We want a table-top watch box with a see-through lid for our gift range. Our customers keep watches, glasses and jewellery in separate places and ask for one box for the dresser.

1. Volume is 20,000 a year. Ex-works cost should be 15 US dollars or less.
2. It holds six wristwatches with heads up to 40 mm across and 20 mm thick, and three pairs of folded glasses up to 140 x 50 x 40 mm. The watches can be seen with the box shut.
3. Each watch is stored with its strap or bracelet closed, as on a 170 mm wrist, and comes out on its own.
4. Jewellery up to 30 mm high has its own space, reached with the lid shut. It opens by at least 100 mm with a pull of 10 N or less.
5. Shut, and with everything that sticks out, the box is at most 370 mm wide, 240 mm deep and 150 mm high. Empty, it weighs at most 2.5 kg.
6. Contents weigh about 1 kg with the watches and glasses, and 0.5 kg with the jewellery.
7. The lid stays open by itself. With the box held, it takes 50 N at its front edge in the opening direction.
8. People will pick the box up by its lid, so the fastening holds 100 N. One finger opens it with 15 N or less.
9. The middle of the window takes 100 N. So does the handle of the jewellery space, pressed down while shut.
10. It looks like dark leather goods with white stitching, and has a soft, light lining.
11. It is used in dry rooms. No lock or weather rating is needed.
12. The maker is a case shop that cuts board and covers it by hand. Its machines sew flat work only, and its benches have no time for adjusting fits.

**Design reasoning**

**What the brief fixes**

The hardest load is 50 N at the edge of the open lid. With the hinge pins 1.8 mm behind a case 200 mm deep, the lever is 201.8 mm and the moment 10.1 N m. The fastening, window and handle each take 100 N. Mass and cost push towards thin board, while every screw wants thick board.

**Fitting six watches and three pairs of glasses**

| Question | Option | Result |
|---|---|---|
| Plan | Six watches abreast, glasses beside them | 6 x 40 + 140 + six 4 mm dividers = 404 mm before walls; limit 370 |
| | Six abreast, glasses behind | Two pairs side by side, the third in another row; half that row is left over |
| | **Two rows of three, glasses beside them** | 316 x 180.5 mm inside the liners |
| Jewellery | Lift-out tray under the watches | The lid must be opened and the watches moved |
| | **Full-width drawer below** | Reached with the lid shut |
| Lid support | Friction hinges | 10.1 N m on screws 10 mm from the pin is about 1,000 N over six screws |
| | **Folding stay** | Pulls on a 55.7 mm arm |
| Carcass | Solid timber and hide | Works against the price |
| | **Wrapped MDF** | Suits the maker; flat parts throughout |

Watch slots are 46 x 88 mm and glasses bays 151 x 57.5 mm. Right against the left wall, the two end slots would have 15 mm of a 40 mm head hidden by the window's border, so a 15 mm filler stands there. The case is 335 x 200 x 133 mm without its hardware.

**Why the walls are 6 mm**

The walls, rails and drawer boards have about 0.17 m² of area. Going to 9 mm would add 0.17 m² x 3 mm x 750 kg/m³ = 0.38 kg. On a 2.3 kg box that breaks the 2.5 kg limit. The walls stay at 6 mm, and the fixings have to suit them.

The hinge and stay screws are blunt, 3 x 7 mm, with 5.5 and 5 mm in the board. That is under two diameters, so they need a torque-limited driver.

The watch floor is 3 mm MDF glued in on four sides. Under 12 N it sags about 0.1 x q x b⁴ / (E x t³) = 0.3 mm, with 1.5 mm free above the drawer. Over the years, creep can bring that to 0.3 x (1 + 2.25) = 1.0 mm.

**Holding a lid that wants to fall**

The stay stops the lid at 100 degrees. I estimate the lid's centre of gravity about 102 mm ahead of the hinge and 20 mm above the joint. It passes over the pins at about 79 degrees, so weight then keeps the lid open.

At 50 N the stay carries 10,090 / 55.7 = 181 N. The links are 12 x 1.5 mm steel. Their bending comes from offsets at the knee, and I estimate 110 MPa, to be tested. A tab stops the knee 6 degrees short of straight, so it always folds forward again.

The stay sits on the right wall, over the glasses and away from the watches. Its brackets reach 20 mm from the rim. The lid walls are 29 mm high, of which the glass and inner border take 4.5 mm.

**A clasp that needs no setting**

A plate on the lid carries a U-shaped loop, which passes under a block on the body. Cast pegs locate both in seats drilled 8.5 mm from the meeting rims, so nobody adjusts anything. At 100 N the pegs press on the board with 100 / (2 x 5 x 4) = 2.5 MPa.

A sprung ball in the block snaps 0.44 mm into a dimple in the crossbar. It touches the dimple's rim at 39 degrees. The plunger's 6.5 N therefore needs 6.5 x tan 39° = 5.3 N to release, or about 8 N with friction. O-rings on the pins hold the loop wherever it is left.

**Seeing in without cracking the window**

Acrylic of the same thickness would bend about twenty times as far as glass. The pane is 2 mm toughened glass. For 100 N on a 20 mm circle, stress is about 3F / (2πt²) x 3.7 = 44 MPa, which is too near the strength of ordinary glass. The pane is bonded under the top panel, and an inner border on the lid liners backs it up.

**Gripping the watches and the drawer**

Each watch closes round a foam pillow, 76 x 36 mm in section with rounded ends. Its girth is 2 x 40 + π x 36 = 193 mm, so a 170 mm strap squeezes the foam and stays taut. The pillow is as wide as its slot.

The drawer tray has 0.5 mm of play a side at its opening and slides on felt. Two felt pads, squeezed 0.5 mm, grip it over its last 19 mm. The drawer face closes against the side walls.

**Pieces for a case shop at 20,000 a year**

| Pieces | Material | Process and what it asks |
|---|---|---|
| Walls, rails, tray, panels | MDF, 6, 3 and 2 mm | Sawn and routed; rebates half the wall deep, on one face |
| Outer covers | Leatherette, 0.5 mm | Die-cut, sewn flat, then wrapped; mitred turn-ins |
| Liners and dividers | Greyboard and velour | Die-cut and folded |
| Tray covers, floor pads, hinge cover | Velour | Die-cut; folded where they turn a corner |
| Lining of the drawer bay, base sheet, grip pads | Felt | Die-cut |
| Pillows, ring rolls, filler | Foam and velour | Cut from bar or cord and wrapped; one section throughout |
| Clasp plate, block, loop | Zinc, chromed | Die-cast; draft, with cored backs on plate and block |
| Stay links, brackets | DC01 steel, nickel-plated | Stamped; holes wider than the strip is thick |
| Knob | C360 brass, nickel-plated | Turned and tapped in one chucking |

Bought parts are the pane, butt hinges, screws, washers, rivets, nylon spacers, grooved pins, O-rings, ball plunger and thread.

**Building it in one order, one way round**

1. Glue the body; wrap it in its stitched cover; add the felt and floor pad.
2. Glue and wrap the lid frame. Unlike keys, 5 and 10 mm high, let the drilled right rail fit one way only.
3. Push in the shut clasp, which lines up lid and body. Fit the hinges, then the clasp screws from inside.
4. Add the hinge cover, liners, stay, filler, dividers and pillows.
5. Close the lid frame with its top, glass and border.
6. Build the drawer and slide it in.

**Check against the brief**

| Need | Verdict |
|---|---|
| Cost | Not costed; served by MDF, leatherette, die-cut flat parts and stock hardware. Parts and hand work have to be priced against the 15 dollars |
| Watches | Size met: 46 mm slots, 40.5 mm from pillow to glass. View met: from straight above, the border just clears a centred 40 mm head in the two left-hand slots |
| Glasses | Met: 151 x 57.5 mm, about 144 mm long beside the folded stay, and 74 mm high under the inner border, for 140 x 50 x 40 mm |
| 170 mm straps | To be tested on the foam. Coming out singly is met: each watch lifts out with its own loose pillow |
| Jewellery height, opening | Height met: 37 mm inside the tray. Opening met in travel only: the drawer comes right out, but it tips before 100 mm and nothing catches it, so it needs the stop and guide told below |
| Drawer pull | To be tested; estimate 2.5 to 6 N |
| Size | Met: 335.5 x 212.6 x 133.3 mm with stitches, knob and hinges, against 370 x 240 x 150 mm |
| Mass | Not shown yet: a calculated 2.27 kg leaves 0.23 kg for glue and heavier board; a sample has to be weighed |
| Contents | Met by the sag sum above; the tray floor carries less on a smaller span |
| Lid stays open | Met by the balance estimate |
| 50 N on lid | To be tested |
| 100 N on clasp, 15 N release | To be tested; sums above |
| 100 N on window and knob | To be tested |
| Look and lining | Met, but the stay's steel is exposed above the glasses, and the walls and ceiling of the drawer bay are mostly bare board; the buyer has still to be asked about both |
| Dry rooms | Met; MDF must stay dry |
| Flat sewing, no adjusting | Sewing met: every seam is sewn before wrapping. No adjusting is open: pegs and pilot holes place the hardware, but board and cover tolerances must be added up against the drawer's 0.5 mm a side |

The drawer has no outward stop. Past about 80 mm it tips, and its face rests on the table 1 mm below. Pulled too far, or tilted forward as the box is carried, it can drop out on someone's feet. Before release it needs a stop that catches it, loaded, just past 100 mm of travel, and a guide that keeps it straight that far out. How to fit both once the drawer is in has to be worked out; the model has neither.

I accept the first of these; the other two stay open:

- The fastened lid can lift 0.7 mm before crossbar and block meet.
- The keyed rear corner of the lid has 192 mm² of glue against 252 mm² in a plain one. It would see 181 / 192 = 0.94 MPa if it took the whole stay load. MDF splits across its thickness at about 0.6 MPa, so the corner's real load must be worked out, and the corner reinforced if need be.
- If something jams the stay half open, its links bend instead of pulling, and the lower one may yield near the rated load. The lower link must be made thicker to suit, and that case needs its own test.

design.py (build123d, millimetres) builds the pieces and their assembly, and ends with product, the parts list, where each made piece names the folder of its shop programs. Its other words: bodies: what moves as one, the first standing still; joins: how the copies of a body hold; joints: a tree, each at 0 in the pose drawn; after: joints that move first; holds_by: the pair that keeps a setting, or hand, or load; loose: taken away before the rest moves; stops: copies that meet at the end of a range; loops: pins that close a linkage; followers: pushed along until they touch; order: each copy with the way it comes from, and how far; show: about six seconds of the product at work; set: formed after fitting; comes_out: pulls right out; slings: cloth or cord fast to two bodies; carries: the load of its use; yearly: how many are made in a year; spec: the ratings, loads, sizes and flows of such a product. Part 1 of 2:

FILE: design.py
"""Leatherette watch box: six watch pillows and three glasses bays under a glass lid, over a jewellery drawer."""
from math import atan2, copysign, cos, degrees, hypot, radians, sin, sqrt, tan

from build123d import *

# Case, over its covers
WIDTH, DEPTH, HEIGHT = 335, 200, 133
JOINT = 101  # where lid and body meet
LINTEL = 47  # lower edge of the front
BORDER = 26  # round the window
REVEAL = 1.5  # the inner border stands into the window

# Stock
SKIN = 0.5  # leatherette, velour and base felt
WALL, PANEL, TOP = 6, 3, 2  # MDF of walls, floors and top panel
LINER_CARD, DIVIDER_CARD = 1.5, 3  # greyboard
PAD = 1  # floor velour
GLASS, GLASS_LAP = 2, 11

# Joints and wrapping
REBATE, GLUE_GAP, ROUTER_R = WALL / 2, 0.2, 2
REBATER, GROOVER, DIP = 8, 3, 1 / 6  # cutters, and their dip into a relieved corner, in diameters
KEY_FRONT, KEY_BACK = 5, 10  # unlike keys in the lid's right-hand corners: its rails fit one way only
TURN_IN, BOARD_TURN_IN = 20, 8  # covers lap so far behind walls and face, and behind narrow frames
FOLD = 2 * SKIN  # outer radius of a fold
SLIT = 0.2  # at mitres and the rear seam
RIM = WALL + 2 * SKIN  # a wrapped wall
# Liners lie on the turn-ins; that they are also pressed home and glued to the bare board is left out
LINER, DIVIDER = LINER_CARD + 2 * SKIN, DIVIDER_CARD + 2 * SKIN
HOUSED = 2 * (SKIN + WALL - REBATE)  # a board between two rebates is so much shorter than the case
BOTTOM_Z, FLOOR_Z = 2 * SKIN, LINTEL + SKIN

# Board screws of hinges and stay: blunt and threaded to the tip, driven with a torque-limited driver
SCREW, SCREW_L, SCREW_PITCH = 3, 7, 1.2
PILOT, PILOT_DEPTH, SCREW_EYE = 2.1, 5.5, 4  # in the boards, and through the covers
WAFER_D, WAFER = 7, 0.8  # their flat heads, and those of the clasp screws

# Lid, from the joint up
TOP_T = TOP + 2 * SKIN
LID_H = HEIGHT - TOP_T - JOINT
WINDOW = (WIDTH - 2 * BORDER, DEPTH - 2 * BORDER)
INNER_WINDOW = (WINDOW[0] - 2 * REVEAL, WINDOW[1] - 2 * REVEAL)
INSIDE = (WIDTH - 2 * RIM, DEPTH - 2 * RIM)
LINER_SETBACK = 2  # the lid's liners end so far from its rim
COVER_TAIL = 23  # the hinge cover runs so far above and below the joint
TUCK_TOP, TUCK_LOW, TUCK_SLOPE = 5, 11, 30  # its two pressed creases below the joint, and its lean above

# Stitching
STITCH_PITCH, STITCH_L, STITCH_W, STITCH_RISE, STITCH_SLANT = 4.8, 4.2, 0.9, 0.25, 6
TOP_SEAM, SEAM = 3.5, 4  # from the edge: on the top, and elsewhere
BOBBIN = (0.2, 0.1)  # the lower thread, sunk in the cover

# Upper tier; a wrapped strip is (length, height, card)
TIER_Z = FLOOR_Z + PANEL + PAD
TIER_W, TIER_D = INSIDE[0] - 2 * LINER, INSIDE[1] - 2 * LINER - SKIN
GRID_H = 35
LINER_H = JOINT - FOLD - TIER_Z
SLOT_PITCH, SLOTS = 50, 3
WATCHES_W = SLOTS * SLOT_PITCH - DIVIDER
FILLER = 15  # at the left wall; it keeps the watches out from under the border
WATCHES_X = FILLER + (WATCHES_W - TIER_W) / 2
BAY_W = TIER_W - FILLER - WATCHES_W - DIVIDER
BAY_PITCH = (TIER_D + DIVIDER) / 3
BACK_LINER = (INSIDE[0], GRID_H, LINER_CARD)
FRONT_LINER = (INSIDE[0], LINER_H, LINER_CARD)
SIDE_LINER = (TIER_D, LINER_H, LINER_CARD)
LID_LINER = (INSIDE[0], LID_H - GLASS - LINER - LINER_SETBACK, LINER_CARD)
LID_SIDE_LINER = (TIER_D, *LID_LINER[1:])
LONG_DIVIDER = (TIER_D, GRID_H, DIVIDER_CARD)
CROSS_DIVIDER = (WATCHES_W, GRID_H, DIVIDER_CARD)
BAY_DIVIDER = (BAY_W, GRID_H, DIVIDER_CARD)
LONG_HALVING = [(0, 0, 0)]
CROSS_HALVINGS = [(side * SLOT_PITCH / 2, 0, GRID_H) for side in (-1, 1)]
PILLOW_W, PILLOW_L, PILLOW_H = SLOT_PITCH - DIVIDER, 76, 36
PILLOW_ROWS = 103  # from row to row
PILLOW_LIFT = 300  # a pillow is lifted right out, past the open lid
PILLOW_LAP = 6  # allowance of the end panels, glued under the sleeve
FOAM, FOAM_W = (PILLOW_L - 2 * SKIN, PILLOW_H - 2 * SKIN), PILLOW_W - 2 * FOLD

# Drawer
FACE_H = 45
FACE_Z = BOTTOM_Z + FACE_H / 2
DRAWER_PLAY = 0.5
TRAY_W, TRAY_D, TRAY_H = INSIDE[0] - 2 * DRAWER_PLAY, INSIDE[1] - 2 * DRAWER_PLAY, 41.5
DRAWER_TRAVEL = TRAY_D + RIM  # right out
TRAY_Z = BOTTOM_Z + PANEL + SKIN  # on the lining of the bay
GRIP_D, GRIP_T, GRIP_SQUEEZE, GRIP_Y = 10, 3, 0.5, 78  # felt pads in the sides hold the tray shut
GRIP_SUNK = GRIP_T - GRIP_SQUEEZE - SKIN - DRAWER_PLAY
TRAY_INSIDE = (TRAY_W - 2 * RIM, TRAY_D - 2 * RIM)
TRAY_DIVIDER = (TRAY_INSIDE[1], 30, DIVIDER_CARD)
ROLL_D, ROLLS = 18, 4  # ring rolls
ROLL_PITCH = ROLL_D + 2 * SKIN
TRAY_DIVIDERS = 4
TRAY_PITCH = (TRAY_INSIDE[0] - DIVIDER - 2 * ROLLS * ROLL_PITCH) / (TRAY_DIVIDERS - 1)

# Knob
KNOB_L, KNOB_FOOT_D, DOME_R, HEAD_R, NECK_R = 9, 9.5, 7, 2.5, 1.5
DOME_ARC, HEAD_ARC = 20, 125  # degrees
KNOB_SCREW, KNOB_SCREW_L, KNOB_GRIP, KNOB_HOLE = 3, 16, 4.5, 3.4  # M3
KNOB_DRILL, KNOB_TAPPED, KNOB_DRILLED = 2.5, 7.2, 8
WASHER, KNOB_SINK = 0.5, 8  # ISO 7089 M3, sunk with the screw's head in the tray front
KNOB_SUNK = RIM + SKIN + WALL + WASHER + KNOB_GRIP - KNOB_SCREW_L

# Clasp, from the joint on the front face
LOOP_W, LOOP_H, LOOP_T, BAR = 46, 30, 5, 4.5
CLASP_W, CLASP_H, CLASP_T, CROWN, CLASP_GAP = 35.6, 12, 6, 1, 0.8
CLASP_R, DRAFT = 0.4, 1.5
CLASP_WALL, CLASP_END, CLASP_CORE, BOSS_D = 1.2, 2.5, 5.3, 5.5  # cored backs
CLASP_Z, CLASP_TOP = (CLASP_GAP + CLASP_H) / 2, CLASP_GAP / 2 + CLASP_H
PIVOT_Y, PIVOT_Z = LOOP_T / 2 - CLASP_T, CLASP_TOP - LOOP_T / 2
PIN_D, PIN_L, PIN_EYE, EYE_DEPTH = 2, 8, 2.1, 3.5  # ISO 8745 grooved pins, tight in the loop
RIDGE_D, RIDGE_W = 2.15, 0.2  # over the three ridges that grip the drilled seat
RING_CORD = 1  # O-rings on the pins, squeezed between plate and arms, keep the loop where it is put
RING_X = (CLASP_W + LOOP_W - 2 * BAR) / 4
CATCH_D, CATCH_L, COLLAR_D, COLLAR = 5, 6, 5.6, 0.9  # stock ball plunger in the underside of the block
CATCH_TIGHT = 0.03  # its thin sleeve is sold oversize for a reamed hole, and the collar takes the load
CATCH_RIB, CATCH_DRILLED, COLLAR_SEAT = 7.5, 7, 5.7
BALL_D, BALL_STROKE, DIMPLE_D = 4, 1.4, 2.5  # its ball snaps onto the rim of a dimple in the crossbar
CROSSBAR_DROP = LOOP_H - LOOP_T / 2 - BAR  # from the pivot to the top of the crossbar
BALL_Z = PIVOT_Z - CROSSBAR_DROP + sqrt(BALL_D**2 - DIMPLE_D**2) / 2
BALL_PROUD = BALL_D / 2 - BALL_Z - CLASP_TOP
FOOT_D, FOOT_PITCH = 3, 36  # feet leave room for a fingernail behind the crossbar
LOOP_SWING = 182.5  # until it lies against the lid
PEG_D, PEG_L, PEG_DRAFT = 5, 4.5, 1  # cast pegs place plate and block in the walls, and take their load
PEG_PITCH, PEG_Z = 20, 8.5
PEG_XS = (-PEG_PITCH / 2, PEG_PITCH / 2)
CLASP_SCREW, CLASP_SCREW_L, CLASP_GRIP, CLASP_SINK = 2, 5, 4, 8  # M2, into the pegs from inside
CLASP_SUNK = SKIN + WALL - PEG_L + CLASP_GRIP - CLASP_SCREW_L
CLASP_DRILL, CLASP_TAPPED, CLASP_DRILLED = 1.6, 5.6, 6.4

# Stock butt hinges on the back
HINGE_L, HINGE_LEAF, HINGE_T, KNUCKLE_D, HINGE_PIN, HINGE_PLAY = 40, 15, 1, 3.6, 1.5, 0.1
HINGE_PITCH, HINGE_HOLES, HINGE_HOLE_Z = 260, (-15, 0, 15), 10
HINGE_XS = [side * HINGE_PITCH / 2 + x for side in (-1, 1) for x in HINGE_HOLES]
HINGE_Y = (DEPTH + KNUCKLE_D) / 2
LID_OPEN = 100

# Folding stay on the right wall, clear of the watches
STAY_REACH, STAY_RISE = 95, 7  # its pivots: ahead of the hinges, and above and below the joint
LINK_W, LINK_T, LINK_PLAY = 12, 1.5, 0.2
KNEE_BEND = 6  # short of straight when the lid is open, so that it folds forward again
KNEE_WASHER = 0.8  # nylon M4; it keeps the upper link clear of the bend of the tab
TAB_FROM, TAB_TO, TAB_H, TAB_R = 7, 14, 5.5, 0.75  # stop tab beyond the knee
RIVET_D, RIVET_TAIL, RIVET_HEAD_D, RIVET_HEAD = 4, 3, 7, 0.5  # shoulder rivet of the knee
JOURNAL_D, JOURNAL_TAIL, JOURNAL_HEAD_D = 5, 3.5, 9  # shoulder rivets of the brackets
SPACER_D, SPACER = 10, 2.5  # nylon; over the lower link and under the upper
BRACKET_L, BRACKET_W, BRACKET_R = 70, 18, 4  # as thick as the links
BRACKET_Z, STAY_SCREW_Z = 11, 15.5  # from the joint: its middle, and its screws clear of the folded links
BRACKET_HOLE, BRACKET_HOLES = 3.4, (-30, -15, 15, 30)
BRIDGE_L, BRIDGE_SLOPE = 12, 30  # its raised middle
STAY_CLEAR = 1  # from the liners
BRIDGE_H = LINER + STAY_CLEAR
TAB_ROOT = LINK_W / 2 - TAB_R
STAY_X, STAY_Y = INSIDE[0] / 2 - BRIDGE_H - LINK_PLAY - LINK_T, HINGE_Y - STAY_REACH
STAY_YS = [STAY_Y + y for y in BRACKET_HOLES]
NOTCH_L, NOTCH_DEPTH = BRACKET_L + STAY_CLEAR, BRACKET_Z + (BRACKET_W + STAY_CLEAR) / 2  # in the liners
LINER_NOTCH = [(STAY_Y + SKIN / 2, 0, JOINT - NOTCH_DEPTH - TIER_Z)]
LID_LINER_NOTCH = [(-STAY_Y - SKIN / 2, 0, LID_H - GLASS - LINER - NOTCH_DEPTH)]
STAY_SPAN = 2 * hypot(STAY_REACH, STAY_RISE) * sin(radians(LID_OPEN / 2) + atan2(STAY_RISE, STAY_REACH))
LINK_L = STAY_SPAN / 2 / cos(radians(KNEE_BEND / 2))
KNEE_REACH = sqrt(LINK_L**2 - STAY_RISE**2)
LINK_SLOPE = degrees(atan2(STAY_RISE, KNEE_REACH))

STANDING = (Align.CENTER, Align.CENTER, Align.MIN)
HANGING = (Align.CENTER, Align.CENTER, Align.MAX)
ON_WALL = (Align.CENTER, Align.MIN, Align.MIN)


def around(width, depth):
    """Front, right, back and left of a box: x along the wall, y inward."""
    return [Rot(Z=90 * i) * Pos(Y=-size / 2) for i, size in enumerate((depth, width, depth, width))]


def slab(length, width, thickness):
    with BuildPart() as part:
        Box(length, width, thickness, align=STANDING)
    return part.part


def window_board(size, window, thickness):
    """The core of a frame that measures size and window when it is wrapped."""
    with BuildPart() as board:
        with BuildSketch():
            Rectangle(*size)
            RectangleRounded(*window, FOLD, mode=Mode.SUBTRACT)
            offset(amount=-SKIN)
        extrude(amount=thickness)
    return board.part


# ---- MDF carcass

def wall(length, low, high, floors=(), holes=(), rebated=False):
    """A wall with its inner face toward +y: housings for floors, rebated ends, and rows of holes (d, depth, xs, z)."""
    with BuildPart() as board:
        with Locations((0, SKIN, low)):
            Box(length, WALL, high - low, align=ON_WALL)
        with Locations((0, SKIN + WALL - REBATE)):
            for z in floors:
                with Locations((0, 0, z - GLUE_GAP)):
                    Box(length, REBATE, PANEL + GLUE_GAP, align=ON_WALL, mode=Mode.SUBTRACT)
            if rebated:
                with GridLocations(length - WALL, 0, 2, 1):
                    Box(WALL, REBATE, high, align=ON_WALL, mode=Mode.SUBTRACT)
        for d, depth, xs, z in holes:
            with Locations([Location((x, SKIN + WALL, z), (-90, 0, 0)) for x in xs]):
                Hole(d / 2, depth)
    return board.part


def peg_seats(z):
    return [(PEG_D, WALL, PEG_XS, z), (CLASP_SINK, CLASP_SUNK, PEG_XS, z)]


def body_side(forward, *holes):
    pad_seat = (GRIP_D, GRIP_SUNK, [-forward * GRIP_Y], FACE_Z)
    with BuildPart() as side:
        add(wall(DEPTH - HOUSED, BOTTOM_Z, JOINT - SKIN, (BOTTOM_Z, FLOOR_Z), [pad_seat, *holes]))
        with BuildSketch(Plane.XZ), Locations((forward * DEPTH / 2, 0)):  # notch for the drawer face
            RectangleRounded(2 * (RIM + SKIN), 2 * FLOOR_Z, ROUTER_R)
        extrude(amount=-RIM, mode=Mode.SUBTRACT)
    return side.part


def make_left_side():
    return body_side(1)


def make_right_side():
    return body_side(-1, (PILOT, PILOT_DEPTH, STAY_YS, JOINT - STAY_SCREW_Z))


def make_back():
    pilots = (PILOT, WALL, HINGE_XS, JOINT - HINGE_HOLE_Z)
    return wall(WIDTH - 2 * SKIN, BOTTOM_Z, JOINT - SKIN, (BOTTOM_Z, FLOOR_Z), [pilots], rebated=True)


def make_front():
    return wall(WIDTH - 2 * SKIN, FLOOR_Z, JOINT - SKIN, (FLOOR_Z,), peg_seats(JOINT - PEG_Z), rebated=True)


def make_middle_floor():
    return slab(WIDTH - HOUSED, DEPTH - HOUSED, PANEL)


def make_bottom():
    return slab(WIDTH - HOUSED, DEPTH - HOUSED / 2 - RIM - SKIN, PANEL)


def dog_bone(width, height, cutter):
    """A cut that reaches so far from a board's corner; its root is relieved to take a square edge."""
    inset = cutter * (0.5 - DIP)
    with BuildSketch() as outline:
        Rectangle(2 * width, 2 * height)
        with GridLocations(2 * (width - inset), 2 * (height - inset), 2, 2):
            Circle(cutter / 2)
    return outline.sketch


def keyed_rail(holes, end, key):
    """Front or back of the lid; the rebate at one end (1 or -1) stops short of the rim, and leaves a key."""
    length, top = WIDTH - 2 * SKIN, LID_H - SKIN
    with BuildPart() as rail:
        add(wall(length, SKIN, top, holes=holes))
        with BuildSketch(Plane.XZ.offset(-SKIN - WALL)):
            with Locations((-end * length / 2, top)):
                Rectangle(2 * WALL, 2 * top)
            with Locations((end * length / 2, top)):
                add(dog_bone(WALL, top - SKIN - key, REBATER))
        extrude(amount=REBATE, mode=Mode.SUBTRACT)
    return rail.part


def make_lid_front():
    return keyed_rail(peg_seats(PEG_Z), 1, KEY_FRONT)


def make_lid_back():
    return keyed_rail([(PILOT, WALL, HINGE_XS, HINGE_HOLE_Z)], -1, KEY_BACK)


def make_lid_left():
    return wall(DEPTH - HOUSED, SKIN, LID_H - SKIN)


def make_lid_right():
    length = DEPTH - HOUSED
    with BuildPart() as rail:
        add(wall(length, SKIN, LID_H - SKIN, holes=[(PILOT, PILOT_DEPTH, STAY_YS, STAY_SCREW_Z)]))
        with BuildSketch(Plane.XZ):  # notches for the keys
            for end, key in ((-1, KEY_FRONT), (1, KEY_BACK)):
                with Locations((end * length / 2, SKIN)):
                    add(dog_bone(REBATE, key + GLUE_GAP, GROOVER))
        extrude(amount=-RIM, mode=Mode.SUBTRACT)
    return rail.part


def make_top_panel():
    return window_board((WIDTH, DEPTH), WINDOW, TOP)


def make_tray_front():
    holes = [(d, depth, [0], FACE_Z - TRAY_Z) for d, depth in ((KNOB_HOLE, WALL), (KNOB_SINK, KNOB_SUNK))]
    return wall(TRAY_W - 2 * SKIN, SKIN, TRAY_H - SKIN, (SKIN,), holes, rebated=True)


def make_tray_back():
    return wall(TRAY_W - 2 * SKIN, SKIN, TRAY_H - SKIN, (SKIN,), rebated=True)


def make_tray_side():
    return wall(TRAY_D - HOUSED, SKIN, TRAY_H - SKIN, (SKIN,))


def make_tray_bottom():
    return slab(TRAY_W - HOUSED, TRAY_D - HOUSED, PANEL)


def make_drawer_face():
    with BuildPart() as face:
        Box(WIDTH - 2 * SKIN, FACE_H - 2 * SKIN, WALL, align=STANDING)
        Hole(KNOB_HOLE / 2)
    return face.part


# ---- Covers

def folded(path, length, radius=FOLD, thickness=SKIN):
    """A sheet along x, whose outside follows the (y, z) path clockwise."""
    with BuildPart() as sheet:
        with BuildSketch(Plane.YZ):
            with BuildLine():
                FilletPolyline(path, radius=radius)
                offset(amount=thickness, side=Side.RIGHT)
            make_face()
        extrude(amount=length / 2, both=True)
    return sheet.part


def band_panel(length, low, high, under, inside):
    """One wall's share of a band: turned under at the foot, over the rim and down inside, with mitred flaps."""
    with BuildPart() as panel:
        add(folded([(under, low), (0, low), (0, high), (RIM, high), (RIM, high - inside)], length - 2 * FOLD))
        with BuildSketch():
            with Locations((0, FOLD)):
                Trapezoid(length - 2 * FOLD - SLIT, TURN_IN, 45, align=(Align.CENTER, Align.MIN))
            Rectangle(length, 2 * FOLD)
        extrude(amount=high, mode=Mode.INTERSECT)
        with Locations((0, RIM, high - inside)), GridLocations(length - 2 * (RIM - FOLD), 0, 2, 1):
            Box(2 * FOLD + SLIT, 2 * FOLD, inside, align=STANDING, mode=Mode.SUBTRACT)  # clipped inner corners
    return panel.part


def band(width, depth, spans, holes, under=TURN_IN, inside=TURN_IN):
    """A strip wrapped round four walls, each from its (low, high), with the seam at the rear.
    A row of holes is (wall, y, d, xs, z); y is 0 outside and RIM in the turn-in."""
    with BuildPart() as strip:
        for i, (place, length) in enumerate(zip(around(width, depth), (width, depth, width, depth))):
            lows, highs = zip(spans[i], spans[i - 1])
            with Locations(place):
                add(band_panel(length, *spans[i], under, inside))
            with BuildSketch(place * Pos(FOLD - length / 2, FOLD, max(lows) + FOLD)):  # round the corner
                Circle(FOLD)
                Circle(FOLD - SKIN, mode=Mode.SUBTRACT)
                Rectangle(FOLD, FOLD, align=Align.MAX, mode=Mode.INTERSECT)
            extrude(amount=min(highs) - max(lows) - 2 * FOLD)
        Box(SLIT, depth, HEIGHT, align=ON_WALL, mode=Mode.SUBTRACT)
        for i, y, d, xs, z in holes:
            with Locations([around(width, depth)[i] * Pos(x, y, z) for x in xs]):
                Cylinder(d / 2, WALL, rotation=(90, 0, 0), mode=Mode.SUBTRACT)
    return strip.part


def make_body_band():
    holes = [(0, 0, PEG_D, PEG_XS, JOINT - PEG_Z), (0, RIM, CLASP_SINK, PEG_XS, JOINT - PEG_Z),
             (1, RIM, SCREW_EYE, STAY_YS, JOINT - STAY_SCREW_Z), (2, 0, SCREW_EYE, HINGE_XS, JOINT - HINGE_HOLE_Z)]
    low, high = SKIN + FOLD, FLOOR_Z - ROUTER_R
    flap = folded([(0, FOLD + SKIN), (0, 0), (-RIM, 0), (-RIM, BOARD_TURN_IN)], high - low)
    with BuildPart() as cover:
        add(band(WIDTH, DEPTH, [(LINTEL, JOINT)] + 3 * [(SKIN, JOINT)], holes))
        for side in (-1, 1):  # cut back for the drawer face, and turned round the ends of the sides
            with Locations((side * WIDTH / 2, FOLD - DEPTH / 2)):
                Box(2 * (RIM + FOLD), RIM, FLOOR_Z, align=ON_WALL, mode=Mode.SUBTRACT)
                with Locations(Plane((0, RIM - FOLD, (low + high) / 2), x_dir=(0, 0, side), z_dir=(0, 1, 0))):
                    add(flap)
        with Locations((0, 0, low)):  # clear of the sill
            Box(INSIDE[0] + 2 * FOLD, INSIDE[1], TRAY_Z - low, align=STANDING, mode=Mode.SUBTRACT)
    return cover.part


def make_lid_band():
    """Wrapped rim up."""
    holes = [(0, 0, PEG_D, PEG_XS, LID_H - PEG_Z), (0, RIM, CLASP_SINK, PEG_XS, LID_H - PEG_Z),
             (3, RIM, SCREW_EYE, [-y for y in STAY_YS], LID_H - STAY_SCREW_Z),
             (2, 0, SCREW_EYE, HINGE_XS, LID_H - HINGE_HOLE_Z)]
    return band(WIDTH, DEPTH, 4 * [(0, LID_H)], holes, under=SKIN + WALL)


def make_tray_band():
    holes = [(0, y, d, [0], FACE_Z - TRAY_Z) for y, d in ((0, KNOB_HOLE), (RIM, KNOB_SINK))]
    return band(TRAY_W, TRAY_D, 4 * [(0, TRAY_H)], holes, inside=TRAY_H - SKIN - PANEL)

def make_bay_lining():
    """The drawer runs on it; it wraps the sill, and levels the underside between the turn-ins"""
    with BuildPart() as cloth:
        with BuildSketch(Plane.YZ), Locations((INSIDE[1] / 2, BOTTOM_Z + PANEL / 2)):
            RectangleRounded(2 * INSIDE[1], PANEL + 2 * SKIN, FOLD)
            offset(amount=-SKIN, mode=Mode.SUBTRACT)
            Rectangle(DEPTH, WALL, align=(Align.MIN, Align.CENTER), mode=Mode.SUBTRACT)
        extrude(amount=INSIDE[0] / 2 + SKIN, both=True)
        with BuildSketch():
            with Locations(around(WIDTH, DEPTH)[1::2]):
                Trapezoid(DEPTH, TURN_IN, 45, align=(Align.CENTER, Align.MIN))
            with Locations((0, DEPTH / 2)):
                Rectangle(WIDTH, 2 * TURN_IN)
            with Locations((0, -DEPTH / 2)):
                Rectangle(WIDTH, 2 * (RIM + FOLD), mode=Mode.SUBTRACT)
        extrude(amount=BOTTOM_Z, mode=Mode.SUBTRACT)
    return cloth.part

def covered(size, thickness, window):
    """The outer form of a wrapped panel."""
    with BuildPart() as form:
        Box(*size, thickness, align=STANDING)
        if window:
            Box(*window, thickness, align=STANDING, mode=Mode.SUBTRACT)
        fillet(form.edges(), FOLD)
    return form.part


def bare_back(size, window):
    """What the turn-ins leave free on the back of a wrapped panel."""
    lap = BOARD_TURN_IN if window else TURN_IN
    with BuildSketch() as patch:
        Rectangle(*[s - 2 * lap for s in size])
        if window:
            Rectangle(*[s + 2 * lap for s in window], mode=Mode.SUBTRACT)
    return patch.sketch


def wrap(size, thickness, window=None):
    with BuildPart() as cover:
        add(covered(size, thickness, window))
        offset(amount=-SKIN, mode=Mode.SUBTRACT)
        extrude(bare_back(size, window), SKIN, mode=Mode.SUBTRACT)
    return cover.part


def make_top_cover():
    return wrap((WIDTH, DEPTH), TOP_T, WINDOW)


def make_face_cover():
    with BuildPart() as cover:
        add(wrap((WIDTH, FACE_H), RIM))
        Hole(KNOB_HOLE / 2)
    return cover.part


def make_base_sheet():
    """Glued all over, to the turn-ins and the bay lining."""
    return slab(WIDTH - 4 * FOLD, DEPTH - RIM - 4 * FOLD, SKIN)


def make_tray_base():
    """It fills the tray's underside between the turn-ins"""
    return slab(TRAY_W - 2 * TURN_IN, TRAY_D - 2 * TURN_IN, SKIN)


def make_drawer_pad():
    with BuildPart() as pad:
        Cylinder(GRIP_D / 2, GRIP_T, align=STANDING)
    return pad.part


# ---- Stitching

def stitch_row(length):
    count = round(length / STITCH_PITCH)
    with BuildPart() as row:
        with BuildSketch(), GridLocations(length / count, 0, count, 1):
            SlotOverall(STITCH_L, STITCH_W, rotation=STITCH_SLANT)
        extrude(amount=STITCH_RISE)
        Box(length, *BOBBIN, align=HANGING)
    return row.part


def seam(width, depth, tilt=0):
    """Four rows round a rectangle: on a flat panel, or tilted by 90 degrees onto walls."""
    with BuildPart() as thread:
        for length, places in ((width, around(width, depth)[::2]), (depth, around(width, depth)[1::2])):
            with Locations(places):
                add(stitch_row(length), rotation=(tilt, 0, 0))
    return thread.part


def make_rim_seam():
    return seam(WIDTH, DEPTH, 90)


def make_top_seam():
    return seam(WIDTH - 2 * TOP_SEAM, DEPTH - 2 * TOP_SEAM)


def make_window_seam():
    return seam(*[size + 2 * TOP_SEAM for size in WINDOW])


def make_face_seam():
    return seam(WIDTH - 2 * SEAM, FACE_H - 2 * SEAM)


# ---- Window and lining

def make_pane():
    return slab(*[size + 2 * GLASS_LAP for size in WINDOW], GLASS)


def make_border_card():
    return window_board(INSIDE, INNER_WINDOW, LINER_CARD)


def make_border_velour():
    return wrap(INSIDE, LINER, INNER_WINDOW)


def make_floor_pad():
    return slab(*INSIDE, PAD)


def make_tray_pad():
    return slab(*TRAY_INSIDE, PAD)


def make_hinge_cover():
    """Glued to both rear walls; its tuck hangs inside the box, clear of the rims, and never quite unfolds."""
    fold, front = 2 * FOLD, 2 * (FOLD + SKIN)
    lean_z = FOLD - TUCK_TOP
    with BuildPart() as cloth:
        with BuildSketch(Plane.YZ):
            with BuildLine():
                Line((0, -COVER_TAIL), (0, -TUCK_TOP))
                CenterArc((-FOLD, -TUCK_TOP), FOLD, 0, 180)
                Line((-fold, -TUCK_TOP), (-fold, -TUCK_LOW))
                CenterArc((-fold - SKIN, -TUCK_LOW), SKIN, 0, -180)
                FilletPolyline((-front, -TUCK_LOW), (-front, lean_z), (0, lean_z + front / tan(radians(TUCK_SLOPE))),
                               (0, COVER_TAIL), radius=FOLD)
                offset(amount=SKIN, side=Side.LEFT)
            make_face()
        extrude(amount=TIER_W / 2, both=True)
    return cloth.part


def card(length, height, thickness, halvings=(), notches=()):
    with BuildPart() as strip:
        Box(length, thickness, height - SKIN - thickness / 3, align=STANDING)
        for at in halvings:
            with Locations(at):
                Box(DIVIDER, DIVIDER, height, mode=Mode.SUBTRACT)
        for at in notches:
            with Locations(at):
                Box(NOTCH_L, DIVIDER, height, align=STANDING, mode=Mode.SUBTRACT)
    return strip.part


def velour(length, height, thickness, halvings=(), notches=()):
    """Cloth turned over the top of a strip and down both its faces."""
    with BuildPart() as cloth:
        with BuildSketch(Plane.YZ):
            SlotOverall(2 * height, thickness + 2 * SKIN, rotation=90)
            offset(amount=-SKIN, mode=Mode.SUBTRACT)
        extrude(amount=length / 2, both=True)
        split(bisect_by=Plane.XY)
        for at in halvings:
            with Locations(at):
                Box(DIVIDER, DIVIDER, height, mode=Mode.SUBTRACT)
        for at in notches:
            with Locations(at):
                Box(NOTCH_L, DIVIDER, height, align=STANDING, mode=Mode.SUBTRACT)
    return cloth.part


def make_back_liner_card(): return card(*BACK_LINER)
def make_back_liner_velour(): return velour(*BACK_LINER)
def make_front_liner_card(): return card(*FRONT_LINER)
def make_front_liner_velour(): return velour(*FRONT_LINER)
def make_left_liner_card(): return card(*SIDE_LINER)
def make_left_liner_velour(): return velour(*SIDE_LINER)
def make_right_liner_card(): return card(*SIDE_LINER, notches=LINER_NOTCH)
def make_right_liner_velour(): return velour(*SIDE_LINER, notches=LINER_NOTCH)
def make_lid_liner_card(): return card(*LID_LINER)
def make_lid_liner_velour(): return velour(*LID_LINER)
def make_lid_left_liner_card(): return card(*LID_SIDE_LINER)
def make_lid_left_liner_velour(): return velour(*LID_SIDE_LINER)
def make_lid_right_liner_card(): return card(*LID_SIDE_LINER, notches=LID_LINER_NOTCH)
def make_lid_right_liner_velour(): return velour(*LID_SIDE_LINER, notches=LID_LINER_NOTCH)
def make_centre_divider_card(): return card(*LONG_DIVIDER)
def make_centre_divider_velour(): return velour(*LONG_DIVIDER)
def make_watch_divider_card(): return card(*LONG_DIVIDER, LONG_HALVING)
def make_watch_divider_velour(): return velour(*LONG_DIVIDER, LONG_HALVING)
def make_cross_divider_card(): return card(*CROSS_DIVIDER, CROSS_HALVINGS)
def make_cross_divider_velour(): return velour(*CROSS_DIVIDER, CROSS_HALVINGS)
def make_bay_divider_card(): return card(*BAY_DIVIDER)
def make_bay_divider_velour(): return velour(*BAY_DIVIDER)
def make_tray_divider_card(): return card(*TRAY_DIVIDER)
def make_tray_divider_velour(): return velour(*TRAY_DIVIDER)


def make_ring_roll_foam():
    with BuildPart() as roll:
        with Locations((0, 0, ROLL_D / 2)):
            Cylinder(ROLL_D / 2, TRAY_INSIDE[1], rotation=(0, 90, 0))
    return roll.part


def make_ring_roll_velour():
    return velour(TRAY_INSIDE[1], ROLL_D + SKIN, ROLL_D)


def make_filler_foam():
    with BuildPart() as foam:
        with BuildSketch(Plane.YZ):
            SlotOverall(2 * (GRID_H - SKIN), FILLER - 2 * SKIN, rotation=90)
        extrude(amount=TIER_D / 2, both=True)
        split(bisect_by=Plane.XY)
    return foam.part


def make_filler_velour():
    return velour(TIER_D, GRID_H, FILLER - 2 * SKIN)


def make_pillow_foam():
    with BuildPart() as foam:
        with BuildSketch(Plane.YZ):
            SlotOverall(*FOAM)
        extrude(amount=FOAM_W / 2, both=True)
    return foam.part


def make_pillow_velour():
    """A flat strip, glued round the foam and over the allowance of both ends, with its seam underneath."""
    with BuildPart() as sleeve:
        with BuildSketch(Plane.YZ):
            SlotOverall(PILLOW_L, PILLOW_H)
            SlotOverall(*FOAM, mode=Mode.SUBTRACT)
            Rectangle(SLIT, PILLOW_H, align=(Align.CENTER, Align.MAX), mode=Mode.SUBTRACT)
        extrude(amount=FOAM_W / 2, both=True)
    return sleeve.part


def pillow_end_form():
    with BuildPart() as form:
        with BuildSketch():
            SlotOverall(*FOAM, rotation=90)
        extrude(amount=PILLOW_LAP + FOLD)
        fillet(form.edges().group_by(Axis.Z)[-1], FOLD)
    return form.part


def make_pillow_end():
    """An oval panel whose allowance is pressed over all round."""
    with BuildPart() as panel:
        add(pillow_end_form())
        offset(amount=-SKIN, openings=panel.faces().sort_by(Axis.Z)[0])
    return panel.part


# ---- Clasp, knob and stay

def pegs(side):
    """(x, z) on the plate (1) or the block (-1)."""
    return [(x, side * (PEG_Z - CLASP_Z)) for x in PEG_XS]


def shell_casting(side, rib=0):
    """A crowned shell, cored from the back; its pegs stand on two bosses that are tied to the wall."""
    crown_r = (CLASP_W**2 / 4 + CROWN**2) / (2 * CROWN)
    with BuildPart() as shell:
        with BuildSketch(Plane.XZ.offset(CLASP_CORE)):
            RectangleRounded(CLASP_W, CLASP_H, 1.5 * CLASP_R)
        extrude(amount=CLASP_CORE, both=True, taper=DRAFT)
        with Locations((0, crown_r - CLASP_T - CROWN)):
            Cylinder(crown_r, 2 * CLASP_H, mode=Mode.INTERSECT)
        fillet(shell.faces().sort_by(Axis.Y)[0].edges(), CLASP_R)
        with BuildSketch(Plane.XZ) as core:
            Rectangle(CLASP_W - 2 * CLASP_END, CLASP_H - 2 * CLASP_WALL)
            if rib:
                Rectangle(rib, CLASP_H, mode=Mode.SUBTRACT)
            with Locations([(x, side * CLASP_H / 2) for x in PEG_XS]):
                SlotCenterToCenter(2 * (CLASP_TOP - PEG_Z), BOSS_D, rotation=90, mode=Mode.SUBTRACT)
            lowest, *_, highest = core.vertices().group_by(Axis.Y)
            fillet(lowest + highest, 2 * CLASP_R)
        extrude(amount=CLASP_CORE, taper=2 * DRAFT, mode=Mode.SUBTRACT)
        fillet(shell.faces().filter_by(Plane.XZ).group_by(Axis.Y)[0].edges(), CLASP_R)
        with Locations([Location((x, 0, z), (-90, 0, 0)) for x, z in pegs(side)]):
            Cone(PEG_D / 2, PEG_D / 2 - PEG_L * tan(radians(PEG_DRAFT)), PEG_L, align=STANDING)
    return shell.part


def plate_casting():
    return shell_casting(1)


def block_casting():
    """Like the plate, with a rib that houses the plunger."""
    return shell_casting(-1, CATCH_RIB)


def loop_casting():
    """Its origin is on the pivot."""
    with BuildPart() as loop:
        with BuildSketch(Plane.XZ) as outline:
            with Locations((0, LOOP_T / 2)):
                Rectangle(LOOP_W, LOOP_H, align=(Align.CENTER, Align.MAX))
                Rectangle(LOOP_W - 2 * BAR, LOOP_H - BAR, align=(Align.CENTER, Align.MAX), mode=Mode.SUBTRACT)
            fillet(outline.vertices(), 1.5 * CLASP_R)
        extrude(amount=LOOP_T / 2, both=True, taper=DRAFT)
        fillet(loop.faces().filter_by(Plane.XZ).edges(), CLASP_R)
        with Locations((0, 0, -CROSSBAR_DROP - BAR / 2)), GridLocations(FOOT_PITCH, 0, 2, 1):
            Cone(BAR / 2 - CLASP_R, FOOT_D / 2, -PIVOT_Y, rotation=(-90, 0, 0), align=STANDING)
    return loop.part


def tapped(casting, side):
    with BuildPart() as part:
        add(casting)
        with Locations([Location((x, PEG_L, z), (-90, 0, 0)) for x, z in pegs(side)]):
            CounterBoreHole(CLASP_DRILL / 2, CLASP_SCREW / 2, CLASP_TAPPED, CLASP_DRILLED)
    return part.part


def make_clasp_plate():
    with BuildPart() as plate:
        add(tapped(plate_casting(), 1))
        for side in (-1, 1):
            with Locations(Location((side * CLASP_W / 2, PIVOT_Y, PIVOT_Z - CLASP_Z), (0, 90 * side, 0))):
                Hole(PIN_EYE / 2, EYE_DEPTH)
    return plate.part


def make_clasp_block():
    with BuildPart() as block:
        add(tapped(block_casting(), -1))
        with Locations(Location((0, PIVOT_Y, -CLASP_H / 2), (180, 0, 0))):
            CounterBoreHole(CATCH_D / 2, COLLAR_SEAT / 2, COLLAR, CATCH_DRILLED)
    return block.part


def make_clasp_loop():
    with BuildPart() as loop:
        add(loop_casting())
        with Locations(Rot(Y=90)):
            Hole(PIN_D / 2)
        with Locations((0, 0, -CROSSBAR_DROP)):
            CounterSinkHole(DIMPLE_D / 4, DIMPLE_D / 2, DIMPLE_D / 2, counter_sink_angle=90)
    return loop.part


def knob_profile():
    """(radius, height) from the tip over head and neck to the rim of the foot."""
    with BuildLine() as profile:
        dome = JernArc((0, KNOB_L), (1, 0), DOME_R, -DOME_ARC)
        head = JernArc(dome @ 1, dome % 1, HEAD_R, -HEAD_ARC)
        neck = JernArc(head @ 1, head % 1, NECK_R, HEAD_ARC)
        PolarLine(neck @ 1, (KNOB_FOOT_D / 2 - (neck @ 1).X) / cos(radians(DOME_ARC)), -DOME_ARC)
    return profile.wire()


def make_knob():
    profile = knob_profile()
    with BuildPart() as knob:
        with BuildSketch(Plane.XZ):
            with BuildLine():
                add(profile)
                Polyline(profile @ 1, (KNOB_FOOT_D / 2, 0), (0, 0), profile @ 0)
            make_face()
        revolve(axis=Axis.Z)
        with Locations(Rot(X=180)):
            CounterBoreHole(KNOB_DRILL / 2, KNOB_SCREW / 2, KNOB_TAPPED, KNOB_DRILLED)
    return knob.part


def link_outline(knee_d):
    """From the knee along x."""
    with BuildSketch() as outline:
        with Locations((LINK_L / 2, 0)):
            SlotCenterToCenter(LINK_L, LINK_W)
        Circle((knee_d + LINK_PLAY) / 2, mode=Mode.SUBTRACT)
        with Locations((LINK_L, 0)):
            Circle((JOURNAL_D + LINK_PLAY) / 2, mode=Mode.SUBTRACT)
    return outline.sketch


def nosed_outline():
    """A link whose nose runs on past the knee along x, up to the root of the tab."""
    with BuildSketch() as outline:
        Rectangle(TAB_TO, LINK_W, align=(Align.MIN, Align.CENTER))
        fillet(outline.vertices().group_by(Axis.X)[-1].sort_by(Axis.Y)[-1], LINK_W / 2)
        with Locations((TAB_FROM - LINK_T, -TAB_ROOT)):  # bend relief
            Rectangle(TAB_TO, LINK_W, align=(Align.MIN, Align.MAX), mode=Mode.SUBTRACT)
            Circle(LINK_T / 2, align=(Align.MIN, Align.CENTER), mode=Mode.SUBTRACT)
        Circle(RIVET_D / 2, mode=Mode.SUBTRACT)
        add(link_outline(RIVET_TAIL), rotation=180 - KNEE_BEND)
    return outline.sketch


def make_upper_link():
    with BuildPart() as link:
        extrude(link_outline(RIVET_D), LINK_T)
    return link.part


def make_lower_link():
    with BuildPart() as link:
        extrude(nosed_outline(), LINK_T)
        with BuildSketch(Plane.YZ.offset(TAB_FROM)), Locations((-TAB_ROOT, TAB_H)):  # tab that stops the upper link
            SlotOverall(2 * TAB_H, 2 * (TAB_R + LINK_T), rotation=90)
            offset(amount=-LINK_T, mode=Mode.SUBTRACT)
            Rectangle(TAB_H, TAB_H, align=Align.MAX, mode=Mode.INTERSECT)
        extrude(amount=TAB_TO - TAB_FROM)
    return link.part


def bracket_outline(stretch=0):
    """From the pivot, y away from the rim; in the flat, each foot lies further out by stretch."""
    with BuildSketch() as outline:
        with Locations((0, BRACKET_Z - STAY_RISE)):
            RectangleRounded(BRACKET_L + 2 * stretch, BRACKET_W, BRACKET_R)
        Circle((JOURNAL_TAIL + LINK_PLAY) / 2, mode=Mode.SUBTRACT)
        with Locations([(x + copysign(stretch, x), STAY_SCREW_Z - STAY_RISE) for x in BRACKET_HOLES]):
            Circle(BRACKET_HOLE / 2, mode=Mode.SUBTRACT)
    return outline.sketch


def make_stay_bracket():
    """Both feet are screwed flat to the wall; the bridge between them carries a link clear of the liner."""
    low, high = LINK_T / 2, BRIDGE_H - LINK_T / 2
    half = [(BRIDGE_L / 2, high), (BRIDGE_L / 2 + (high - low) / tan(radians(BRIDGE_SLOPE)), low), (BRACKET_L / 2, low)]
    with BuildPart() as bracket:
        with BuildSketch(Plane.XZ):
            with BuildLine():
                FilletPolyline([(-x, z) for x, z in half[::-1]] + half, radius=1.5 * LINK_T)
            trace(line_width=LINK_T)
        extrude(amount=BRACKET_W, both=True)
        extrude(bracket_outline(), BRIDGE_H, mode=Mode.INTERSECT)
    return bracket.part


# ---- Bought hardware

def hinge_leaf(side, knuckles, gaps):
    """A leaf above (1) or below (-1) the pin, with its knuckles at the given thirds of its length."""
    with BuildPart() as leaf:
        with Locations((0, (KNUCKLE_D - HINGE_T) / 2, side * HINGE_LEAF / 2)):
            Box(HINGE_L, HINGE_T, HINGE_LEAF)
        with Locations([(i * HINGE_L / 3, 0) for i in knuckles]):
            Cylinder(KNUCKLE_D / 2, HINGE_L / 3, rotation=(0, 90, 0))
        with Locations([(i * HINGE_L / 3, 0) for i in gaps]):
            Box(HINGE_L / 3 + HINGE_PLAY, KNUCKLE_D, KNUCKLE_D + 4 * HINGE_PLAY, mode=Mode.SUBTRACT)
        with Locations([Location((x, 0, side * HINGE_HOLE_Z), (90, 0, 0)) for x in HINGE_HOLES]):
            Hole(SCREW / 2 + HINGE_PLAY)
    return leaf.part


def make_hinge_body_leaf():
    with BuildPart() as leaf:
        add(hinge_leaf(-1, (-1, 1), (0,)))
        Cylinder(HINGE_PIN / 2, HINGE_L, rotation=(0, 90, 0))
    return leaf.part


def make_hinge_lid_leaf():
    with BuildPart() as leaf:
        add(hinge_leaf(1, (0,), (-1, 1)))
        Cylinder((HINGE_PIN + HINGE_PLAY) / 2, HINGE_L, rotation=(0, 90, 0), mode=Mode.SUBTRACT)
    return leaf.part


def screw(d, length, head_d=WAFER_D, head=WAFER):
    with BuildPart() as part:
        Cylinder(d / 2, length, align=HANGING)
        Cylinder(head_d / 2, head, align=STANDING)
        fillet(part.edges().sort_by(Axis.Z)[-1], head / 2)
    return part.part


def make_hinge_screw():
    return screw(SCREW, SCREW_L)


def make_clasp_screw():
    return screw(CLASP_SCREW, CLASP_SCREW_L)


def make_stay_screw():
    return screw(SCREW, SCREW_L)


def make_knob_screw():
    return screw(KNOB_SCREW, KNOB_SCREW_L, 5.6, 2.4)


def washer(outside, bore, thickness):
    with BuildPart() as part:
        Cylinder(outside / 2, thickness, align=STANDING)
        Hole(bore / 2)
    return part.part


def make_washer():
    return washer(7, 3.2, WASHER)


def make_stay_spacer():
    return washer(SPACER_D, JOURNAL_D + LINK_PLAY, SPACER)


def make_knee_washer():
    return washer(9, 4.3, KNEE_WASHER)


def make_friction_ring():
    with BuildPart() as ring:
        Torus((PIN_D + RING_CORD) / 2, RING_CORD / 2)
    return ring.part


def make_clasp_pin():
    with BuildPart() as pin:
        Cylinder(PIN_D / 2, PIN_L, align=STANDING)
        with PolarLocations((RIDGE_D - RIDGE_W) / 2, 3):
            Cylinder(RIDGE_W / 2, PIN_L / 2, align=STANDING)
    return pin.part

def make_catch_sleeve():
    with BuildPart() as sleeve:
        Cylinder((CATCH_D + CATCH_TIGHT) / 2, CATCH_L, align=STANDING)
        Cylinder(COLLAR_D / 2, COLLAR, align=STANDING)
        Hole(BALL_D / 2 + 0.02, BALL_D)  # its spring and the lip that keeps the ball are left out
    return sleeve.part


def make_catch_ball():
    with BuildPart() as ball:
        Sphere(BALL_D / 2)
    return ball.part


def shoulder_rivet(d, tail, head_d, spacer):
    """Its tail is set in one strip; the other turns on its shoulder, beside a spacer."""
    shoulder = spacer + LINK_T + LINK_PLAY
    with BuildPart() as rivet:
        Cylinder(0.8 * tail, RIVET_HEAD, align=HANGING)
        Cylinder(tail / 2, LINK_T, align=STANDING)
        with Locations((0, 0, LINK_T + shoulder)):
            Cylinder(d / 2, shoulder, align=HANGING)
            Cylinder(head_d / 2, 2 * RIVET_HEAD, align=STANDING)
    return rivet.part


def make_knee_rivet():
    return shoulder_rivet(RIVET_D, RIVET_TAIL, RIVET_HEAD_D, KNEE_WASHER)


def make_bracket_rivet():
    return shoulder_rivet(JOURNAL_D, JOURNAL_TAIL, JOURNAL_HEAD_D, SPACER)


if __name__ == "__main__":
    front, right, back, left = around(WIDTH, DEPTH)

    lid, tier, tray = Pos(Z=JOINT), Pos(0, -SKIN / 2, TIER_Z), Pos(0, -DRAWER_PLAY, TRAY_Z)
    tray_front, tray_right, tray_back, tray_left = [tray * at for at in around(TRAY_W, TRAY_D)]
    tray_floor = tray * Pos(Z=SKIN + PANEL + PAD)
    outward, inward, across, flipped = Rot(X=90), Rot(X=-90), Rot(Z=90), Rot(Y=180)
    face = front * Pos(0, RIM, FACE_Z) * outward
    border = lid * Pos(Z=LID_H - GLASS) * flipped
    liners = [tier * at for at in around(TIER_W + LINER, TIER_D + LINER)]
    lid_liners = [border * Pos(0, -SKIN / 2, LINER) * at for at in around(TIER_W + LINER, TIER_D + LINER)]
    watches = tier * Pos(X=WATCHES_X)
    filler = tier * Pos(X=(FILLER - TIER_W) / 2) * across
    centre_divider = watches * Pos(X=SLOTS * SLOT_PITCH / 2) * across
    watch_dividers = [watches * at * across for at in GridLocations(SLOT_PITCH, 0, SLOTS - 1, 1)]
    bay_dividers = [tier * Pos(X=(TIER_W - BAY_W) / 2) * at for at in GridLocations(0, BAY_PITCH, 1, 2)]
    pillows = [watches * Pos(Z=PILLOW_H / 2) * at for at in GridLocations(SLOT_PITCH, PILLOW_ROWS, SLOTS, 2)]
    pillow_ends = [at * Rot(Y=turn) * Pos(Z=FOAM_W / 2 - PILLOW_LAP) for at in pillows for turn in (-90, 90)]
    grips = [at * Pos(x, SKIN + WALL - GRIP_SUNK, FACE_Z) * inward for at, x in ((left, -GRIP_Y), (right, GRIP_Y))]
    tray_dividers = [tray_floor * at * across for at in GridLocations(TRAY_PITCH, 0, TRAY_DIVIDERS, 1)]
    rolls = [tray_floor * Pos(X=(i + 0.5) * ROLL_PITCH - TRAY_INSIDE[0] / 2) * across for i in range(ROLLS)]
    pivot = lid * front * Pos(0, PIVOT_Y, PIVOT_Z)
    pins = [pivot * Pos(X=side * LOOP_W / 2) * Rot(Y=-90 * side) for side in (-1, 1)]
    rings = [pivot * Pos(X=side * RING_X) * Rot(Y=90) for side in (-1, 1)]
    clasp_screws = [lid * front * Pos(x, SKIN + WALL - CLASP_SUNK, z) * inward for z in (-PEG_Z, PEG_Z) for x in PEG_XS]
    knob_screw = face * Pos(Z=RIM + KNOB_GRIP - KNOB_SCREW_L)
    hinges = [lid * back * Pos(side * HINGE_PITCH / 2, -KNUCKLE_D / 2) for side in (-1, 1)]
    hinge_screws = [lid * back * Pos(x, -HINGE_T, z) * outward for z in (-HINGE_HOLE_Z, HINGE_HOLE_Z) for x in HINGE_XS]
    stay = lid * right * Pos(STAY_Y, RIM) * inward * Rot(Z=180)  # x forward, y up
    brackets = [stay * Rot(Z=turn) * Pos(Y=STAY_RISE) for turn in (180, 0)]
    stay_screws = [at * Pos(x, STAY_SCREW_Z - STAY_RISE, LINK_T) for at in brackets for x in BRACKET_HOLES]
    spacers = [brackets[0] * Pos(Z=BRIDGE_H + LINK_PLAY + LINK_T), brackets[1] * Pos(Z=BRIDGE_H)]
    knee = stay * Pos(KNEE_REACH, 0, BRIDGE_H + LINK_PLAY)

    assembly = Compound(children=[
        left * make_left_side(),  # Left side-1
        right * make_right_side(),  # Right side-1
        back * make_back(),  # Back-1
        front * make_front(),  # Front-1
        Pos(Z=FLOOR_Z) * make_middle_floor(),  # Middle floor-1
        Pos(0, (RIM + SKIN - HOUSED / 2) / 2, BOTTOM_Z) * make_bottom(),  # Bottom-1
        Pos() * make_body_band(),  # Body band-1
        Pos() * make_bay_lining(),  # Bay lining-1
        Pos(Y=RIM / 2) * make_base_sheet(),  # Base sheet-1
        *grips * make_drawer_pad(),  # Drawer pad
        *[lid * Pos(Z=z) for z in (-SEAM, SEAM)] * make_rim_seam(),  # Rim seam
        Pos(Z=TIER_Z - PAD) * make_floor_pad(),  # Floor pad-1
        lid * Pos(Y=INSIDE[1] / 2) * make_hinge_cover(),  # Hinge cover-1
        liners[0] * make_front_liner_card(),  # Front liner card-1
        liners[0] * make_front_liner_velour(),  # Front liner velour-1
        liners[2] * make_back_liner_card(),  # Back liner card-1
        liners[2] * make_back_liner_velour(),  # Back liner velour-1
        liners[3] * make_left_liner_card(),  # Left liner card-1
        liners[3] * make_left_liner_velour(),  # Left liner velour-1
        liners[1] * make_right_liner_card(),  # Right liner card-1
        liners[1] * make_right_liner_velour(),  # Right liner velour-1
        centre_divider * make_centre_divider_card(),  # Centre divider card-1
        centre_divider * make_centre_divider_velour(),  # Centre divider velour-1
        filler * make_filler_foam(),  # Filler foam-1
        filler * make_filler_velour(),  # Filler velour-1
        watches * make_cross_divider_card(),  # Cross divider card-1
        watches * make_cross_divider_velour(),  # Cross divider velour-1
        *watch_dividers * make_watch_divider_card(),  # Watch divider card
        *watch_dividers * make_watch_divider_velour(),  # Watch divider velour
        *bay_dividers * make_bay_divider_card(),  # Bay divider card
        *bay_dividers * make_bay_divider_velour(),  # Bay divider velour
        *pillows * make_pillow_foam(),  # Pillow foam
        *pillows * make_pillow_velour(),  # Pillow velour
        *pillow_ends * make_pillow_end(),  # Pillow end
        lid * front * make_lid_front(),  # Lid front-1
        lid * back * make_lid_back(),  # Lid back-1
        lid * left * make_lid_left(),  # Lid left-1
        lid * right * make_lid_right(),  # Lid right-1
        lid * Pos(Z=LID_H) * flipped * make_lid_band(),  # Lid band-1
        lid * Pos(Z=LID_H + SKIN) * make_top_panel(),  # Top panel-1
        lid * Pos(Z=LID_H) * make_top_cover(),  # Top cover-1
        Pos(Z=HEIGHT) * make_top_seam(),  # Top seam-1
        Pos(Z=HEIGHT) * make_window_seam(),  # Window seam-1
        lid * Pos(Z=LID_H - GLASS) * make_pane(),  # Pane-1
        border * Pos(Z=SKIN) * make_border_card(),  # Border card-1
        border * make_border_velour(),  # Border velour-1
        *lid_liners[::2] * make_lid_liner_card(),  # Lid liner card
        *lid_liners[::2] * make_lid_liner_velour(),  # Lid liner velour
        lid_liners[1] * make_lid_left_liner_card(),  # Lid left liner card-1
        lid_liners[1] * make_lid_left_liner_velour(),  # Lid left liner velour-1
        lid_liners[3] * make_lid_right_liner_card(),  # Lid right liner card-1
        lid_liners[3] * make_lid_right_liner_velour(),  # Lid right liner velour-1
        tray_front * make_tray_front(),  # Tray front-1
        tray_back * make_tray_back(),  # Tray back-1
        *[tray_left, tray_right] * make_tray_side(),  # Tray side
        tray * Pos(Z=SKIN) * make_tray_bottom(),  # Tray bottom-1
        tray * make_tray_band(),  # Tray band-1
        tray * make_tray_base(),  # Tray base-1
        tray_floor * Pos(Z=-PAD) * make_tray_pad(),  # Tray pad-1
        *tray_dividers * make_tray_divider_card(),  # Tray divider card
        *tray_dividers * make_tray_divider_velour(),  # Tray divider velour
        *rolls * make_ring_roll_foam(),  # Ring roll foam
        *rolls * make_ring_roll_velour(),  # Ring roll velour
        face * Pos(Z=SKIN) * make_drawer_face(),  # Drawer face-1
        face * make_face_cover(),  # Face cover-1
        face * Pos(Z=RIM) * make_face_seam(),  # Face seam-1
        face * Pos(Z=RIM) * make_knob(),  # Knob-1
        knob_screw * flipped * make_knob_screw(),  # Knob screw-1
        knob_screw * make_washer(),  # Washer-1
        lid * front * Pos(Z=CLASP_Z) * make_clasp_plate(),  # Clasp plate-1
        lid * front * Pos(Z=-CLASP_Z) * make_clasp_block(),  # Clasp block-1
        lid * front * Pos(0, PIVOT_Y, -CLASP_TOP) * make_catch_sleeve(),  # Catch sleeve-1
        lid * front * Pos(0, PIVOT_Y, BALL_Z) * make_catch_ball(),  # Catch ball-1
        pivot * make_clasp_loop(),  # Clasp loop-1
        *pins * make_clasp_pin(),  # Clasp pin
        *rings * make_friction_ring(),  # Friction ring
        *clasp_screws * make_clasp_screw(),  # Clasp screw
        *hinges * make_hinge_body_leaf(),  # Hinge body leaf
        *hinges * make_hinge_lid_leaf(),  # Hinge lid leaf
        *hinge_screws * make_hinge_screw(),  # Hinge screw
        *brackets * make_stay_bracket(),  # Stay bracket
        *[at * Pos(Z=BRIDGE_H - LINK_T) for at in brackets] * make_bracket_rivet(),  # Bracket rivet
        *spacers * make_stay_spacer(),  # Stay spacer
        knee * Rot(Z=KNEE_BEND + LINK_SLOPE) * make_lower_link(),  # Lower link-1
        knee * Pos(Z=LINK_T) * make_knee_washer(),  # Knee washer-1
        knee * Pos(Z=LINK_T + KNEE_WASHER) * Rot(Z=180 - LINK_SLOPE) * make_upper_link(),  # Upper link-1
        knee * make_knee_rivet(),  # Knee rivet-1
        *stay_screws * make_stay_screw(),  # Stay screw
    ])


def copies(*pieces):
    """Names of all copies of these pieces."""
    return [f"{piece}-{i + 1}" for piece in pieces for i in range(COUNT.get(piece, 1))]


def on_lid(*pieces):
    """Of the copies that case and lid share, the second half."""
    return [name for piece in pieces for name in copies(piece)[COUNT[piece] // 2:]]


def both(*strips):
    """The core and the velour of each."""
    return [f"{strip} {part}" for strip in strips for part in (CORE.get(strip, "card"), "velour")]


def made(names, material, finish):
    return {name: {"folder": name.lower().replace(" ", "_"), "material": material, "finish": finish} for name in names}


def wafer_screw(name, d, length, pitch):
    return {"bought": f"{name}, wafer head {WAFER_D} x {WAFER}", "material": "bolt steel 23MnB4", "finish": "nickel",
            "threads": [{"male": True, "d": d, "pitch": pitch, "from": [0, 0, 0], "to": [0, 0, -length]}]}


def joined(kind, piece, *others):
    return [[a, b, kind] for a in copies(piece) for b in copies(*others)]


def put(way, *pieces, travel=60):
    return {"put": copies(*pieces), "from": way, "travel": travel}


def wound(piece):
    return {"put": copies(piece), "in_place": "wound"}


def stitched(cover, *seams):
    """A cover is sewn first, and then wrapped round its boards."""
    return [{"group": f"stitched {cover}", "steps": [{"put": copies(cover)}, {"put": seams, "in_place": "threaded"}]},
            {"put": [f"@stitched {cover}"], "in_place": "wound"}]


def unit(name, way, steps, travel=60):
    """Built aside, and then put in as one."""
    return [{"group": name, "steps": steps}, {"put": [f"@{name}"], "from": way, "travel": travel}]


def wrapped(*strips, path=([0, 0, 90],)):
    """Each core is wrapped in its velour, and then goes in from above."""
    return [step for strip in strips for core, cloth in zip(*map(copies, both(strip))) for step in (
        {"group": f"wrapped {core}", "steps": [{"put": [core]}, {"put": [cloth], "in_place": "wound"}]},
        {"put": [f"@wrapped {core}"], "path": path})]
